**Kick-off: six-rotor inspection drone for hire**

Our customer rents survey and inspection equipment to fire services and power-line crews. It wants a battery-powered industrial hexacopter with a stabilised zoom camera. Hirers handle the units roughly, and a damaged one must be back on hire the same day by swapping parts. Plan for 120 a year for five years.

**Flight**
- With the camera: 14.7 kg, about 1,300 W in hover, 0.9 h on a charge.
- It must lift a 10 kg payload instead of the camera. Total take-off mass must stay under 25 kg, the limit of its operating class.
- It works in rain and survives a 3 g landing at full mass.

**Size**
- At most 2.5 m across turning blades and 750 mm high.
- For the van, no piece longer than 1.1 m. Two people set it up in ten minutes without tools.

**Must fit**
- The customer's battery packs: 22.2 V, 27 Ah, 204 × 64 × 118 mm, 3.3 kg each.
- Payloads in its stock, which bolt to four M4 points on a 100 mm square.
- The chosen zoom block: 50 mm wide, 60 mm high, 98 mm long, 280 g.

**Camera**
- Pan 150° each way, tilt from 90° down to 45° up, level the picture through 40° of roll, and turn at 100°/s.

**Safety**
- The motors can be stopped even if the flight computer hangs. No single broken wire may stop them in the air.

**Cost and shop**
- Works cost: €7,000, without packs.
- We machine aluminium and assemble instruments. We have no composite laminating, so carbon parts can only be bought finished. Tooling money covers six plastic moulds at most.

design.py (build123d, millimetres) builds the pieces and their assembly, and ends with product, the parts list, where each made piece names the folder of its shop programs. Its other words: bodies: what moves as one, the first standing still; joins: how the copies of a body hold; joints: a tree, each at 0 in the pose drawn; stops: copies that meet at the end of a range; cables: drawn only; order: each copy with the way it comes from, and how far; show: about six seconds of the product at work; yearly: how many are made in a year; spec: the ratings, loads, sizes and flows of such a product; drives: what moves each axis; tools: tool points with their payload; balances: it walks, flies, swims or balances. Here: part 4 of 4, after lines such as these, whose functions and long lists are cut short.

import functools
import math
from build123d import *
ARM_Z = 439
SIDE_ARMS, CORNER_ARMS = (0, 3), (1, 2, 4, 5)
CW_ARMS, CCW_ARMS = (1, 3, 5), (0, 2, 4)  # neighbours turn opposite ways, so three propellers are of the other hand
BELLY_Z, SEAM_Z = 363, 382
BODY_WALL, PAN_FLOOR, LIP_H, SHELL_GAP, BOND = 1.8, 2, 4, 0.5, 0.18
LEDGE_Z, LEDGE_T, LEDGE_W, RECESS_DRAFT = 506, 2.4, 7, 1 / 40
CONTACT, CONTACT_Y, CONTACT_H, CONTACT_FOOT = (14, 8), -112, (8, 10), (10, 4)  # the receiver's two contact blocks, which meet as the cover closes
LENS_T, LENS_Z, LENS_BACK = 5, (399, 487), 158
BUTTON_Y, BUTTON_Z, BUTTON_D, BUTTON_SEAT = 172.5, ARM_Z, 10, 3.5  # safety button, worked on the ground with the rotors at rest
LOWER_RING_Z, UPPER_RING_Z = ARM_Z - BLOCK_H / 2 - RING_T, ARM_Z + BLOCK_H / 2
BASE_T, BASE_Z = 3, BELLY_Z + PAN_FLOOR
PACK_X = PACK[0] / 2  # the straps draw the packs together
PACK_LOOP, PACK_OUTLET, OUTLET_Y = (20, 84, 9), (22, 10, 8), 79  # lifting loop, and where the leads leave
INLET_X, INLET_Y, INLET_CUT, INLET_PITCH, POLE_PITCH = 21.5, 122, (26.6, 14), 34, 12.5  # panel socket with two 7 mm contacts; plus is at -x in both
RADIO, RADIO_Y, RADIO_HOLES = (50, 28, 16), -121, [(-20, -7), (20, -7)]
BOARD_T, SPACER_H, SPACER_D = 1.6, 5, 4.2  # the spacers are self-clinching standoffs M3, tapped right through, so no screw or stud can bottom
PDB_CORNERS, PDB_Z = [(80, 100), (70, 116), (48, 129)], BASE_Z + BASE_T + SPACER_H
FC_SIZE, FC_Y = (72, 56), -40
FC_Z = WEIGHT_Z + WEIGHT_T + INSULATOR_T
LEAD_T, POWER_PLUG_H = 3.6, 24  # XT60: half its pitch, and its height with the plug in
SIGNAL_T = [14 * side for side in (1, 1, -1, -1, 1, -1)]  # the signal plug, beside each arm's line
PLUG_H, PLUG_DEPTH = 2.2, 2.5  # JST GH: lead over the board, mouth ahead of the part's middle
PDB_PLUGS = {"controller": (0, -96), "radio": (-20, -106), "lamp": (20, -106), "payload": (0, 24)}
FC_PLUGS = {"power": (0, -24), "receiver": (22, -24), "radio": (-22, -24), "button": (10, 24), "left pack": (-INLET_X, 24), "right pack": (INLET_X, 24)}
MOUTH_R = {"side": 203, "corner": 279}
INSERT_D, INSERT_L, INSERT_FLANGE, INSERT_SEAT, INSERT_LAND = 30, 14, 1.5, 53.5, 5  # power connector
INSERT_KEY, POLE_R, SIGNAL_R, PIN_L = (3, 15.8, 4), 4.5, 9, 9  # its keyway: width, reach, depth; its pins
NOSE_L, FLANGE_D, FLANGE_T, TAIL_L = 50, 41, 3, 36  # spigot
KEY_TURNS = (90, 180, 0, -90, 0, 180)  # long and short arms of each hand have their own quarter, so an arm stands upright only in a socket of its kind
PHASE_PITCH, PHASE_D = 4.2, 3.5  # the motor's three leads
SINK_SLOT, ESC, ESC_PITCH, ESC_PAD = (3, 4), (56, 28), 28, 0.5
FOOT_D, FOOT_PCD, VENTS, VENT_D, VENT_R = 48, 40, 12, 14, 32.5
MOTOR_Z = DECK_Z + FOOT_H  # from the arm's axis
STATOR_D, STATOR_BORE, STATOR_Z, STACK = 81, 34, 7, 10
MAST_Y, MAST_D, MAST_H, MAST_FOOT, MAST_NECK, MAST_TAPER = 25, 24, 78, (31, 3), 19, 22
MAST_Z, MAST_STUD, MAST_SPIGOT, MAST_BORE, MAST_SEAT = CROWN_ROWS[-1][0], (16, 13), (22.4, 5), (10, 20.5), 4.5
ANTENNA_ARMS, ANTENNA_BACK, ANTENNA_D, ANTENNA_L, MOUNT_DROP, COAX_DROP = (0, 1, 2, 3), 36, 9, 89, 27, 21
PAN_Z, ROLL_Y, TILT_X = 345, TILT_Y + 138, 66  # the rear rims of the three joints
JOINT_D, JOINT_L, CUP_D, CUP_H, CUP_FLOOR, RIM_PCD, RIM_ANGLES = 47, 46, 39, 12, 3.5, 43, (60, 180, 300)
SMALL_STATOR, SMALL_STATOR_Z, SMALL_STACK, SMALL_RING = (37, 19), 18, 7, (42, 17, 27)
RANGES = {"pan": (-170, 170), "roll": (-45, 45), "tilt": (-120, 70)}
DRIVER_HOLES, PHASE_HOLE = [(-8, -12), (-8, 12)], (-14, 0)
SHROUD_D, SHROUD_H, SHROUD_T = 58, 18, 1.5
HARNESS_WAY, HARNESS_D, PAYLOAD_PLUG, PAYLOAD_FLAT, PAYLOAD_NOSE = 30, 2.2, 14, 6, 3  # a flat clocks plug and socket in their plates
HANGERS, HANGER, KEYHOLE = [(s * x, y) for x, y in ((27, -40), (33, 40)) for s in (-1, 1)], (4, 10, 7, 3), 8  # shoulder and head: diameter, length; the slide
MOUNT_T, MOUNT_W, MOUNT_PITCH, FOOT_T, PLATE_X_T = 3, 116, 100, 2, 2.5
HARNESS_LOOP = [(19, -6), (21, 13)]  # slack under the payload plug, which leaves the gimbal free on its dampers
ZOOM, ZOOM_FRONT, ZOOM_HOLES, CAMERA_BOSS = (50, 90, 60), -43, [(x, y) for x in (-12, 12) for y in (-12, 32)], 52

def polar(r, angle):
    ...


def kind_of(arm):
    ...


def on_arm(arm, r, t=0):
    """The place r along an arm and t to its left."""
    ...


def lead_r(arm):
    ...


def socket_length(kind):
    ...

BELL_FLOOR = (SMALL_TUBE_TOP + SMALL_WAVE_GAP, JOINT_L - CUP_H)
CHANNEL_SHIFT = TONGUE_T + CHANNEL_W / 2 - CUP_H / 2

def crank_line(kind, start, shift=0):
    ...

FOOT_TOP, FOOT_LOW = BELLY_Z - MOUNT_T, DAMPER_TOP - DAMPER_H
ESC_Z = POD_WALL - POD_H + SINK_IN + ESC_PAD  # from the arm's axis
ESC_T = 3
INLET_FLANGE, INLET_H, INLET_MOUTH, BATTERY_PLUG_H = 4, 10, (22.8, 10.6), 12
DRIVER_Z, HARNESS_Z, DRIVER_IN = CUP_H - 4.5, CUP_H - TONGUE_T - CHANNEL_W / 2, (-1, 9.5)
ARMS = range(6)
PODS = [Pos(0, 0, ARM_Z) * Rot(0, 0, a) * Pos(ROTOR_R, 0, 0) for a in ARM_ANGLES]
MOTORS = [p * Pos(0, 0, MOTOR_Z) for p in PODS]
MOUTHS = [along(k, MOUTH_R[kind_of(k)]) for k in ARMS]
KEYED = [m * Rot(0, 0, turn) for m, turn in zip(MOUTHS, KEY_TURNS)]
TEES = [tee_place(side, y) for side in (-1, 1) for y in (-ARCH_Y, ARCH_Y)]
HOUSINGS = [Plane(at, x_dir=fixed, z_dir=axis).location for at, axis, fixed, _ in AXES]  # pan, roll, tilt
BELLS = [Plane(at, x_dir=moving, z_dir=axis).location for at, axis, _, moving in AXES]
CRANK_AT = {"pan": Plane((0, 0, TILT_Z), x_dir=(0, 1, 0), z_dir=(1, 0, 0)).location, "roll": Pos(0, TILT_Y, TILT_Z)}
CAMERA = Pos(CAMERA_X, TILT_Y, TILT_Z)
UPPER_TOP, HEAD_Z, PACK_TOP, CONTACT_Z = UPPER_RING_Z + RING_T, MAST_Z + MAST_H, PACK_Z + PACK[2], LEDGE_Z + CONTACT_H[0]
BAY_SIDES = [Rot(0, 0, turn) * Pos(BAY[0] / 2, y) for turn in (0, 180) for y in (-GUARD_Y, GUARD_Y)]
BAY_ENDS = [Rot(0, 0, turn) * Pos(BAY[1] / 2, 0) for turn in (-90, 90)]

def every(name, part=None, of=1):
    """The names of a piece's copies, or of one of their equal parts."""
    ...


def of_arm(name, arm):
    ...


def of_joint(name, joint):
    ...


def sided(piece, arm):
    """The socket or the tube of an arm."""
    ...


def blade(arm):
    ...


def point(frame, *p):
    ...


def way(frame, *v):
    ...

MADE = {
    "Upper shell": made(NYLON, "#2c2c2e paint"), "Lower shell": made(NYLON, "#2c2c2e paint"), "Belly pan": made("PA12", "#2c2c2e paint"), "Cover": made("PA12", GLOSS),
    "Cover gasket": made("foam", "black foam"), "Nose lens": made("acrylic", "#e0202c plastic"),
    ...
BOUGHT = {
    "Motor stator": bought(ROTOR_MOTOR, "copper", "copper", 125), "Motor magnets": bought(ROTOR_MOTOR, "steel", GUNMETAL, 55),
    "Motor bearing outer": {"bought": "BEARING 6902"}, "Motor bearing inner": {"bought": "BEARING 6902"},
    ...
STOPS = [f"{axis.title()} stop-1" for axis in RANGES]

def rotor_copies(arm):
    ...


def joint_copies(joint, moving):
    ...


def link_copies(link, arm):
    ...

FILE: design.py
def pairs(first, second, how):
    return [[a, second if isinstance(second, str) else second[k * len(second) // len(first)], how] for k, a in enumerate(first)]


SOCKETS, TUBES = ([sided(piece, k) for k in ARMS] for piece in ("socket", "tube"))
JOINS = [
    *pairs(SOCKETS, every("Socket block"), "glue"), *pairs([*SOCKETS, "Lower shell-1"], "Upper shell-1", "glue"), *pairs(SOCKETS, "Lower shell-1", "glue"),
    *pairs(every("Arm receptacle"), SOCKETS, "glue"), *pairs(every("Collar detent"), SOCKETS, "press"), *pairs(every("Spigot rivet"), every("Spigot"), "stake"),
    *pairs(every("Arm plug"), every("Spigot"), "glue"), *pairs(every("Key pin"), every("Spigot"), "press"), *pairs(every("Spigot"), TUBES, "glue"),
    *pairs(every("Motor mount"), TUBES, "glue"), *pairs(every("Pod rivet"), every("Motor mount"), "stake"), *pairs(every("Pod upper"), every("Motor mount"), "glue"),
    *pairs(every("Heat sink"), every("Pod lower"), "glue"), *pairs(every("Lead grommet"), every("Motor base"), "press"), *pairs(every("Edge guard"), "Frame ring-1", "glue"),
    *pairs(every("Motor stator"), every("Motor base"), "glue"), *pairs(every("Motor magnets"), every("Motor bell"), "glue"),
    *pairs(every("Motor bearing outer"), every("Motor base"), "press"), *pairs(every("Bay guard"), every("Frame ring"), "glue"), *pairs(every("Pack buffer"), every("Frame ring"), "glue"),
    *pairs(every("Motor shaft"), every("Motor bell"), "press"), *pairs(every("Motor circlip"), every("Motor shaft"), "snap"),
    *pairs(every("Joint stator"), every("Joint housing"), "glue"), *pairs(every("Joint magnets"), every("Joint bell"), "glue"), *pairs(every("Lead bush"), every("Joint housing"), "press"),
    *pairs(every("Joint bearing outer"), every("Joint housing"), "press"),
    *pairs(every("Joint shaft"), every("Joint bell"), "press"), *pairs(every("Joint circlip"), every("Joint shaft"), "snap"), *pairs(every("Encoder magnet"), every("Joint shaft"), "glue"),
    *pairs(STOPS, every("Joint housing"), "glue"), *pairs(every("Stop pin"), every("Joint bell"), "press"),
    *pairs(every("Cover insert"), "Upper shell-1", "press"),  # knurled, and melted in with a hot tip
    *pairs(["Cover gasket-1", "Nose lens-1"], "Upper shell-1", "glue"), ["Nose lamp-1", "Nose lens-1", "glue"],
    *pairs(every("Antenna mount"), [SOCKETS[k] for k in ANTENNA_ARMS], "glue"), *pairs(every("Antenna jack"), every("Antenna mount"), "glue"),
    ["Mast pin-1", "Mast-1", "press"], ["Mast head-1", "Mast-1", "glue"], *pairs(["Receiver-1", "Mast dome-1"], "Mast head-1", "glue"), ["Receiver plug-1", "Cover-1", "glue"],
    ["Receiver socket-1", "Upper shell-1", "glue"], ["Tray pad-1", "Battery tray-1", "glue"], *pairs(every("Mount standoff") + every("Board spacer"), "Base plate-1", "press"),
    ["Weight insulator-1", "Sensor weight-1", "glue"],
    *pairs(every("Battery strap"), "Battery tray-1", "tie"),
    *pairs(every("Strap closure"), every("Battery strap"), "tie"),  # drawn tight over the packs and closed by hook and loop
    *pairs(every("Battery plug"), every("Battery inlet"), "press"),  # held by its sprung contacts and pulled by hand
    ["Payload socket-1", "Base plate-1", "glue"], ["Payload plug-1", "Mount plate-1", "glue"], ["Camera glass-1", "Camera bezel-1", "glue"],
    *pairs(every("Tee"), every("Skid"), "glue"), *pairs(every("Skid sleeve"), every("Skid"), "glue"), *pairs(every("Tee pad"), every("Tee"), "glue"),
    *[[f"Clamp cap-{k + 1}", f"Arch-{k % 2 + 1}", "clamp"] for k in range(4)],
]

# ---- Order of assembly
ABOVE, BELOW = [0, 0, 1], [0, 0, -1]


def put(names, side=None, travel=30, **more):
    return {"put": [names] if isinstance(names, str) else names, **({"from": side, "travel": travel} if side else {}), **more}


def group(name, steps, side, travel):
    return [{"group": name, "steps": steps}, put("@" + name, side, travel)]


def bearings(name, part, of, sides):
    return [put([outer, inner], side) for outer, inner, side in zip(every(name + " outer", part, of), every(name + " inner", part, of), sides)]


def arm_steps(k):
    n, out, inward = k + 1, way(MOUTHS[k], 0, 0, 1), way(MOUTHS[k], 0, 0, -1)
    rotor = [put(f"Motor bell-{n}"), put(f"Motor shaft-{n}", ABOVE, 50), put(f"Motor magnets-{n}", BELOW), put(f"Shaft spacer-{n}", BELOW), put(f"Motor wave washer-{n}", BELOW)]
    lower = [put(f"Pod lower-{n}"), *[put(of_arm(name, k), ABOVE) for name in ("Heat sink", "Thermal pad", "Speed controller", "Speed controller screw")]]
    root = [put(f"Spigot-{n}"), put(f"Key pin-{n}", way(KEYED[k], 1, 0, 0), 10), put(f"Spigot seal-{n}", inward, 45), put(f"Arm plug-{n}", inward, 20)]
    motor = [put(f"Motor base-{n}"), *bearings("Motor bearing", k, 6, (BELOW, ABOVE)), put(f"Lead grommet-{n}", ABOVE), put(f"Motor stator-{n}", ABOVE), *group(f"rotor {n}", rotor, ABOVE, 40),
             *[put(of_arm(name, k), BELOW) for name in ("Motor shim", "Motor circlip")]]
    return [put(f"Motor mount-{n}"), put(TUBES[k], inward, 45), put(f"Pod rivet-{n}", BELOW, 10), put(f"Pod upper-{n}", ABOVE),
            *group(f"collar {n}", [put(f"Collar-{n}"), put(f"Collar seal-{n}", out, 10)], inward, 30), *group(f"root {n}", root, inward, 75), put(f"Spigot rivet-{n}", BELOW, 10),
            *group(f"motor {n}", motor, ABOVE, 20), put(of_arm("Motor screw", k), BELOW), *group(f"pod floor {n}", lower, BELOW, 30), put(of_arm("Pod screw", k), BELOW)]


def joint_steps(j):
    n, ahead, back = j + 1, way(HOUSINGS[j], 0, 0, 1), way(HOUSINGS[j], 0, 0, -1)
    rotor = [put(f"Joint bell-{n}"), put(f"Joint shaft-{n}", ahead, 45), put(f"Stop pin-{n}", back), put(f"Joint magnets-{n}", back), put(f"Joint wave washer-{n}", back)]
    return [put(f"Joint housing-{n}"), *bearings("Joint bearing", j, 3, (back, ahead)), put(f"Lead bush-{n}", back), put(f"Joint stator-{n}", ahead), put(STOPS[j], ahead),
            *group(f"joint rotor {n}", rotor, ahead, 30), *[put(of_joint(name, j), back, 20) for name in ("Joint circlip", "Encoder magnet", "Axis driver", "Driver screw")]]


def link_steps(link, arm):
    """An arm goes into one joint's bell and takes the next joint's housing; caps close both cups."""
    first, second, lid = way(BELLS[link], 0, 0, 1), way(HOUSINGS[link + 1], 0, 0, -1), way(CRANK_AT[arm.split()[0].lower()], 0, 0, 1)
    return [put(f"{arm}-1", first, 16), put(every("Tongue screw", 2 * link, 4), first, 20), *group(f"joint {link + 2}", joint_steps(link + 1), way(HOUSINGS[link + 1], 0, 0, 1), 16),
            put(every("Tongue screw", 2 * link + 1, 4), second, 20), put(f"{arm} lid-1", lid, 20), put(every("Lid screw", link, 2), lid, 10),
            *[step for k, side in enumerate((first, second)) for step in (put(f"Joint cap-{2 * link + k + 1}", side, 10), put(every("Cap screw", 2 * link + k, 4), side, 10))]]


RIGHT, LEFT, FRONT, REAR = [1, 0, 0], [-1, 0, 0], [0, -1, 0], [0, 1, 0]
MOUNT_STEPS = [put("Damper plate-1"), put(every("Damper ball"), BELOW), put(every("Damper screw", 0, 2), ABOVE), put("Mount foot-1", RIGHT, 60), put("Mount foot-2", LEFT, 60),
               put(every("Damper screw", 1, 2), BELOW), *group("mount plate", [put("Mount plate-1"), put("Payload plug-1", BELOW)], ABOVE, 20), put(every("Foot screw"), BELOW, 8)]
GIMBAL_STEPS = [*joint_steps(0), *link_steps(0, "Pan arm"), *link_steps(1, "Roll arm"), put("Camera case-1", LEFT, 20),
                *[put(name, path=[[-36, 0, 0], [0, -70, 0]]) for name in every("Well screw")], put("Zoom block-1", FRONT, 110), put(every("Zoom screw"), BELOW),
                *group("bezel", [put("Camera bezel-1"), put("Camera glass-1", REAR)], FRONT, 30), put(every("Case screw")[:2], ABOVE, 15),
                put("Joint cap-5", LEFT), put(every("Case screw")[2:], LEFT), put("Pan shroud-1", ABOVE), *group("mount", MOUNT_STEPS, ABOVE, 30), put(every("Pan screw"), ABOVE)]
GEAR_STEPS = [put("Skid-1"), put("Tee-1", FRONT, 400), put("Tee-2", REAR, 400), put("Skid sleeve-1", FRONT, 170), put("Skid sleeve-2", REAR, 170),
              put(every("Arch"), way(TEES[0], 0, 0, 1), 40),
              *group("right skid", [put("Skid-2"), put("Tee-3", FRONT, 400), put("Tee-4", REAR, 400), put("Skid sleeve-3", FRONT, 170), put("Skid sleeve-4", REAR, 170)], way(TEES[2], 0, 0, -1), 40),
              *[put(every(name, side, 2), way(TEES[2 * side], s, 0, 0), 35) for side in (0, 1) for name, s in (("Tee screw", 1), ("Tee nut", -1))], put(every("Tee pad"), BELOW, 10)]
RING_GUARDS = [[put(name, way(edge, -1, 0, 0), 10) for name, edge in zip(every("Bay guard", k, 2) + every("Pack buffer", k, 2), BAY_SIDES + BAY_ENDS)] for k in (0, 1)]
HANG_DROP = HANGER[1] - PAN_FLOOR - MOUNT_T
ORDER = [
    put("Frame ring-1"), *RING_GUARDS[0], *[put(f"Edge guard-{k + 1}", way(MOUTHS[k], 0, 0, -1), 10) for k in ARMS], put(every("Socket block"), ABOVE), put(every("Block screw", 0, 2), BELOW),
    put(every("Frame post"), BELOW), put(every("Post screw"), ABOVE), put("Radio-1", BELOW, 50), put(every("Radio screw"), ABOVE),
    *group("upper ring", [put("Frame ring-2"), *RING_GUARDS[1], put(every("Battery inlet"), BELOW), put(every("Inlet screw"), ABOVE)], ABOVE, 30), put(every("Block screw", 1, 2), ABOVE),
    *group("shell", [put("Upper shell-1"), put(every("Cover insert") + ["Receiver socket-1"], ABOVE), put("Lower shell-1", BELOW), put("Cover gasket-1", ABOVE), put("Nose lens-1", FRONT, 40), put("Nose lamp-1", path=[[0, 80, 0], [0, 0, -120]]),
                     put("Arming button-1", REAR), put("Button nut-1", FRONT, 20)], ABOVE, 120),
    *[step for k in ARMS for step in group(f"socket {k + 1}", [put(SOCKETS[k]), put(f"Collar detent-{k + 1}", way(KEYED[k], -1, 0, 0), 10), put(f"Arm receptacle-{k + 1}", way(MOUTHS[k], 0, 0, 1), 75)], way(MOUTHS[k], 0, 0, 1), 90)],
    put(every("Clocking screw"), BELOW, 55),
    *[step for k in range(4) for step in group(f"antenna mount {k + 1}", [put(f"Antenna mount-{k + 1}"), put(f"Antenna jack-{k + 1}", ABOVE)], BELOW, 20)],
    *group("avionics", [put("Base plate-1"), put(every("Mount standoff"), ABOVE), put(every("Board spacer"), BELOW), put(every("Controller damper") + ["Payload socket-1"], ABOVE),
                        put("Distribution board-1", ABOVE), put(every("Board screw") + every("Tray post"), ABOVE),
                        *group("weight", [put("Sensor weight-1"), put("Weight insulator-1", ABOVE)], ABOVE, 30), put("Flight controller-1", ABOVE), put(every("Controller screw"), ABOVE)], BELOW, 40),
    *[put(every(name), BELOW) for name in ("Base screw", "Belly pan", "Belly screw", "Mount hanger", "Saddle", "Saddle screw")],
    *group("landing gear", GEAR_STEPS, BELOW, 40), put(every("Clamp cap"), BELOW), put(every("Clamp screw"), BELOW),
    {"group": "gimbal", "steps": GIMBAL_STEPS}, put("@gimbal", path=[[0, 0, -HANG_DROP], [0, KEYHOLE, 0], [0, 0, -40]]), put(every("Mount screw"), BELOW, 60), put(every("Antenna"), BELOW),
    *[step for k in ARMS for step in group(f"arm {k + 1}", arm_steps(k), way(MOUTHS[k], 0, 0, 1), 70)],
    *group("tray", [put("Battery tray-1"), put("Tray pad-1", ABOVE), put(every("Battery strap"), BELOW, 130)], ABOVE, 140), put(every("Tray screw"), ABOVE),
    *[put(pack, ABOVE, 140) for pack in every("Battery pack")], put(every("Strap closure"), ABOVE, 50), put(every("Battery plug"), ABOVE, 70),
    *group("cover", [put("Cover-1"), put("Receiver plug-1", BELOW), put("Mast seal-1", ABOVE), *group("mast", [put("Mast-1"), put("Mast pin-1", BELOW)], ABOVE, 30), put("Mast nut-1", BELOW),
                     put("Mast head-1", ABOVE), put("Receiver-1", ABOVE), put("Mast dome-1", ABOVE)], ABOVE, 30),
    put(every("Cover screw"), ABOVE), put([blade(k) for k in ARMS], ABOVE), put(every("Propeller plate"), ABOVE), put(every("Propeller screw"), ABOVE),
]


# ---- Cables
def run(d, corners, body="airframe", frame=Location()):
    """Stations along straight runs with bends of just over three diameters."""
    points = [Vector(point(frame, *p)) for p in corners]
    ways = [(b - a).normalized() for a, b in zip(points, points[1:])]
    stations = [(points[0], ways[0])]
    for p, before, after in zip(points[1:], ways, ways[1:]):
        back = 3.3 * d * math.tan(math.radians(before.get_angle(after)) / 2)
        stations += [(p - before * back, before), (p + after * back, after)] * (back > 0.01)
    return [[body, [round(v, 2) for v in p], [round(v, 4) for v in w]] for p, w in (*stations, (points[-1], ways[-1]))]


def cable(d, colour, *runs):
    return {"d": d, "finish": colour + " rubber", "through": [station for r in runs for station in r]}


PDB_TOP, FC_TOP = PDB_Z + BOARD_T, FC_Z + BOARD_T


def twisted(k, contact, t, z0, z1):
    """From a contact (radius, angle from the key) round the arm's axis into the lane t beside it."""
    r, first = contact[0], contact[1] + KEY_TURNS[k]
    turn = (math.copysign(90, t) - first + 180) % 360 - 180
    return [point(MOUTHS[k], *polar(r + (abs(t) - r) * f, first + turn * f), z0 + (z1 - z0) * s) for f, s in ((0, 0), (0, 0.12), (1 / 3, 0.41), (2 / 3, 0.71), (1, 1))]


def arm_cables(k):
    low, back, out = ESC_Z + ESC_T + 3, -INSERT_SEAT - INSERT_L, []
    leads = ((4, "red", (POLE_R, -90), -LEAD_T, -7, POWER_PLUG_H), (4, "black", (POLE_R, 90), LEAD_T, 7, POWER_PLUG_H),
             (2, "white", (SIGNAL_R, 0), SIGNAL_T[k], math.copysign(11, SIGNAL_T[k]), 2 * PLUG_H))
    for d, colour, contact, t, lane, end in leads:
        foot = on_arm(k, lead_r(k), t)
        out.append(cable(d, colour, run(d, [*twisted(k, contact, t, back, 12 - socket_length(kind_of(k))), (*foot, ARM_Z), (*foot, PDB_TOP + end)])))
        pod = [point(PODS[k], x, lane, z) for x, z in ((-62, 0), (-42, low), (-ESC[0] / 2, low))]
        out.append(cable(d, colour, run(d, [*twisted(k, contact, lane, INSERT_L - NOSE_L, 120), *pod])))
    return out + [cable(PHASE_D, colour, run(PHASE_D, [(x, VENT_R, MOTOR_Z + STATOR_Z - 3), (x, VENT_R, low), (x, 4 - ESC[1] / 2, low)], frame=PODS[k]))
                  for x, colour in ((-PHASE_PITCH, "red"), (0, "yellow"), (PHASE_PITCH, "blue"))]


def battery_cables():
    """Both packs, plugs and inlets are wired alike: plus at -x, the data lead in the middle."""
    out, high, over = [], UPPER_TOP + INLET_H + BATTERY_PLUG_H, PACK_TOP + PACK_OUTLET[2] / 2
    for side, name in ((-1, "left pack"), (1, "right pack")):
        for d, colour, pole in ((5.8, "red", -1), (2, "white", 0), (5.8, "black", 1)):
            start, x = (side * middle + pole * POLE_PITCH / 2 for middle in (PACK_X, INLET_X))
            end = [(x, INLET_Y, PDB_TOP)] if pole else [(x, INLET_Y, FC_TOP + PLUG_H), mouth_of("controller", name, 1)]
            out += [cable(d, colour, run(d, [(start, OUTLET_Y + PACK_OUTLET[1] / 2, over), (x, INLET_Y, over), (x, INLET_Y, high)])),
                    cable(d, colour, run(d, [(x, INLET_Y, UPPER_TOP - INLET_H), *end]))]
    return out


def antenna_cable(k):
    side, jack, under = math.copysign(1, on_arm(k, 1)[0]), MOUTH_R[kind_of(k)] - ANTENNA_BACK - 3.5, ARM_Z - COAX_DROP
    z, rise = (410, (92, 103, 116)) if k in SIDE_ARMS else (406, (140, 152, 168))
    start = [(side * x, y, z) for x, y in ((RADIO[0] / 2, -126), (74, -126), (94, -95), *[(94, 98)] * (k not in SIDE_ARMS))]
    return cable(1.8, "brown", run(1.8, [*start, (*on_arm(k, rise[0]), z), (*on_arm(k, rise[1]), z), (*on_arm(k, rise[2]), under), (*on_arm(k, jack), under)]))


def mouth_of(board, name, facing):
    x, y = (PDB_PLUGS if board == "distribution" else FC_PLUGS)[name]
    return (x, y + facing * PLUG_DEPTH, PDB_TOP + PLUG_H) if board == "distribution" else (x, FC_Y + y + facing * PLUG_DEPTH, FC_TOP + PLUG_H)


def signal_cables():
    low, high, under_radio, over_packs, ring_top = PDB_TOP + PLUG_H, FC_TOP + PLUG_H, LOWER_RING_Z - RADIO[2] + 3, PACK_TOP + 5, UPPER_TOP + 5
    video, control, lamp = mouth_of("distribution", "radio", -1), mouth_of("controller", "radio", -1), mouth_of("distribution", "lamp", -1)
    receiver, button = mouth_of("controller", "receiver", -1), mouth_of("controller", "button", 1)
    return [
        cable(1.2, "grey", run(1.2, [mouth_of("distribution", "controller", 1), (0, -86, low), (0, -74, high), mouth_of("controller", "power", -1)])),
        cable(2.5, "black", run(2.5, [video, (video[0], -124, low), (video[0], -124, under_radio)])),
        cable(2.5, "grey", run(2.5, [control, (control[0], -112, high), (control[0], -112, LOWER_RING_Z - RADIO[2])])),
        cable(2, "red", run(2, [lamp, (lamp[0], -138, low), (0, 1.5 - LENS_BACK, high), (0, 1.5 - LENS_BACK, LENS_Z[0] + 4)])),
        cable(2, "grey", run(2, [button, (button[0], 10, high), (0, 60, high), (0, 145, high), (0, 145, BUTTON_Z), (0, BUTTON_Y - 19, BUTTON_Z)])),
        cable(2.5, "black", run(2.5, [(0, MAST_Y, HEAD_Z + MAST_SPIGOT[1] + 0.5), (0, MAST_Y, over_packs), (0, CONTACT_Y + CONTACT[1] / 2, over_packs)])),
        cable(2.5, "black", run(2.5, [(0, CONTACT_Y, LEDGE_Z - LEDGE_T), (0, CONTACT_Y, ring_top), (0, -146, ring_top), (0, -146, high), (receiver[0], -96, high), receiver])),
        cable(HARNESS_D, "black", run(HARNESS_D, [mouth_of("distribution", "payload", -1), (0, 0, low), (0, 0, BASE_Z + BASE_T + 1.5)])),
    ]


GIMBAL_BODIES = ("airframe", "pan link", "roll link", "camera")


def gimbal_cables():
    """Two 24 AWG and six 36 AWG PTFE cores go from driver to driver; they have no jacket, and twist loosely in each hollow shaft."""
    d, (x, y), deep, out = HARNESS_D, DRIVER_IN, JOINT_L - HARNESS_Z, []
    loop = [(*p, -SHROUD_T - PLATE_X_T - d / 2 - 0.2) for p in ((0, 0), *HARNESS_LOOP, DRIVER_IN)]
    out.append(cable(d, "black", run(d, [(0, 0, PAN_Z - FOOT_TOP + 2.4), *loop, (x, y, DRIVER_Z - 4.7)], frame=HOUSINGS[0])))
    for j, kind in enumerate(("pan", "roll", None)):
        fixed, moving = GIMBAL_BODIES[j:j + 2]
        start = run(d, [(-7.5, 0, HARNESS_Z), (0, 0, HARNESS_Z), (0, 0, CUP_H)], fixed, HOUSINGS[j])
        if kind:
            knees = [point(CRANK_AT[kind], *p) for p in crank_line(kind, 0, CHANNEL_SHIFT)[1:3]]
            end = [point(HOUSINGS[j + 1], *p) for p in ((15.5, 0, HARNESS_Z), (6, y, HARNESS_Z), (x + 3, y, HARNESS_Z))]
            corners = [point(BELLS[j], 0, 0, BELL_FLOOR[1]), point(BELLS[j], 0, 0, deep), *knees, *end]
        else:
            gap, rear = ZOOM[0] / 2 + 3.5, ZOOM_FRONT + ZOOM[1] + 4
            corners = [point(BELLS[j], 0, 0, BELL_FLOOR[1]), *[point(CAMERA, *p) for p in ((gap, 0, 0), (gap, 20, 0), (gap + 2.5, rear, 0), (ZOOM[0] / 2 - 2, rear, 0))]]
        out += [cable(d, "black", start, run(d, corners, moving)),
                cable(1.5, "red", run(1.5, [(*PHASE_HOLE, DRIVER_Z + 1), (*PHASE_HOLE, SMALL_STATOR_Z - 1.5)], fixed, HOUSINGS[j]))]
    return out


product = {
    "name": "Industrial hexacopter with zoom camera gimbal",
    "yearly": 120,
    "pieces": {**{name: {"folder": name.lower().replace(" ", "_"), **piece} for name, piece in MADE.items()}, **BOUGHT},
    "bodies": {"airframe": ["Frame ring-1"], **{f"rotor {k + 1}": rotor_copies(k) for k in ARMS}, "pan link": link_copies(0, "Pan arm"), "roll link": link_copies(1, "Roll arm"),
               "camera": [*joint_copies(2, 1), "Joint cap-5", *[c for name in ("Camera case", "Well screw", "Zoom block", "Zoom screw", "Camera bezel", "Camera glass", "Case screw") for c in every(name)]]},
    "joins": JOINS,
    "joints": [
        *[{"name": f"rotor {k + 1}", "type": "hinge", "on": "airframe", "moves": f"rotor {k + 1}", "at": point(MOTORS[k], 0, 0, STATOR_Z), "axis": BELOW if k in CW_ARMS else ABOVE} for k in ARMS],
        {"name": "pan", "type": "hinge", "on": "airframe", "moves": "pan link", "at": point(HOUSINGS[0], 0, 0, SMALL_STATOR_Z), "axis": ABOVE, "range": list(RANGES["pan"])},
        {"name": "roll", "type": "hinge", "on": "pan link", "moves": "roll link", "at": point(HOUSINGS[1], 0, 0, SMALL_STATOR_Z), "axis": FRONT, "range": list(RANGES["roll"])},
        {"name": "tilt", "type": "hinge", "on": "roll link", "moves": "camera", "at": point(HOUSINGS[2], 0, 0, SMALL_STATOR_Z), "axis": LEFT, "range": list(RANGES["tilt"])},
    ],
    "stops": [{"joint": axis, "at": end, "between": [f"Stop pin-{j + 1}", STOPS[j]]} for j, axis in enumerate(RANGES) for end in RANGES[axis]],
    "drives": [  # a rotor motor gives 0.053 N m an ampere: 30 A all day, 45 A at its peak
        *[{"joint": f"rotor {k + 1}", "by": [f"Motor stator-{k + 1}", f"Motor magnets-{k + 1}"], "rated": 1.55, "peak": 2.3, "speed": 22000, "brake": False} for k in ARMS],
        *[{"joint": name, "by": [f"Joint stator-{j + 1}", f"Joint magnets-{j + 1}"], "rated": 0.15, "peak": 0.3, "speed": 130, "brake": False} for j, name in enumerate(("pan", "roll", "tilt"))],
    ],
    "tools": [{"on": "Base plate-1", "at": [0, 0, BELLY_Z], "payload_kg": 10}],
    "balances": True,
    # Supply rails:
    #   22.2 V from two packs in parallel, 68 A in light hover, 140 A at full mass and 270 A at the peak: 8 AWG leads and two keyed 150 A plugs, then the distribution board's heavy planes
    #   22.2 V through a 3 A fuse on that board: gimbal and camera
    #   12 V 3 A from the distribution board: radio and nose lamp
    #   5 V 3 A twice from the distribution board: flight controller, which feeds the satellite receiver and makes its own 3.3 V
    # Packs: each reports its current, charge, cells and temperature to the flight controller by CAN, through the data pins of its plug
    # Rotor motors 1 to 6: a 60 A speed controller in each pod; 12 AWG pair from an XT60 plug and a signal pair, through socket, connector and tube; three 14 AWG phase leads
    # Pan, roll and tilt motors with their encoders: an axis driver in each housing, on one harness from the payload plug that ends at the zoom block
    # Receiver and compass: down the mast, through the spring pins under the cover, to the flight controller. Radio: one lead from each board, and four coaxial leads
    # Stop: the button and the radio each shut a gate in the six throttle lines, whatever the processor does, and the speed controllers cut their motors. Each needs two signals, so no one fault cuts them:
    #   the button's changeover contact works a latch through a three-core lead; it stops when RUN opens and SAFE closes, starts up safe, and keeps its state if a core or the plug lets go
    #   the radio stops by raising two lines; one is pulled down and the other up, so an open lead or a dead radio makes them disagree
    #   the processor reads all four lines through 47k, arms only after it has seen both stops work, and in flight reports a disagreement and lands
    # There are no brakes or fans; pulling the battery plugs isolates everything
    # Each drawn signal cable is a bundle of cores; those at the flight controller are loose 30 AWG silicone cores, which leave it free on its dampers
    # The 8 AWG leads are soldered to the board on the bench; their contacts click into the inlets from the open bay
    "cables": [*[c for k in ARMS for c in arm_cables(k)], *battery_cables(), *map(antenna_cable, ANTENNA_ARMS), *signal_cables(), *gimbal_cables()],
    "order": ORDER,

    "show": [{"move": {**{f"rotor {k + 1}": turns * 360 for k in ARMS}, "pan": pan, "roll": roll, "tilt": tilt}, "seconds": seconds, "steady": True}
             for turns, pan, roll, tilt, seconds in ((1, 0, 0, 0, 0.8), (3, -90, 0, -60, 1.2), (6, 90, 25, -90, 1.6), (8, 40, -25, 30, 1.2), (10, 0, 0, 0, 1.2))],
    "spec": {"grams": 14700, "volts": 22.2, "watts": 1300, "run_hours": 0.9,
             "loads": [*[{"on": f"Motor base-{k + 1}", "newtons": 70, "way": ABOVE} for k in SIDE_ARMS[:1] + CORNER_ARMS[:1]], {"on": "Base plate-1", "newtons": 100, "way": BELOW}]},
}
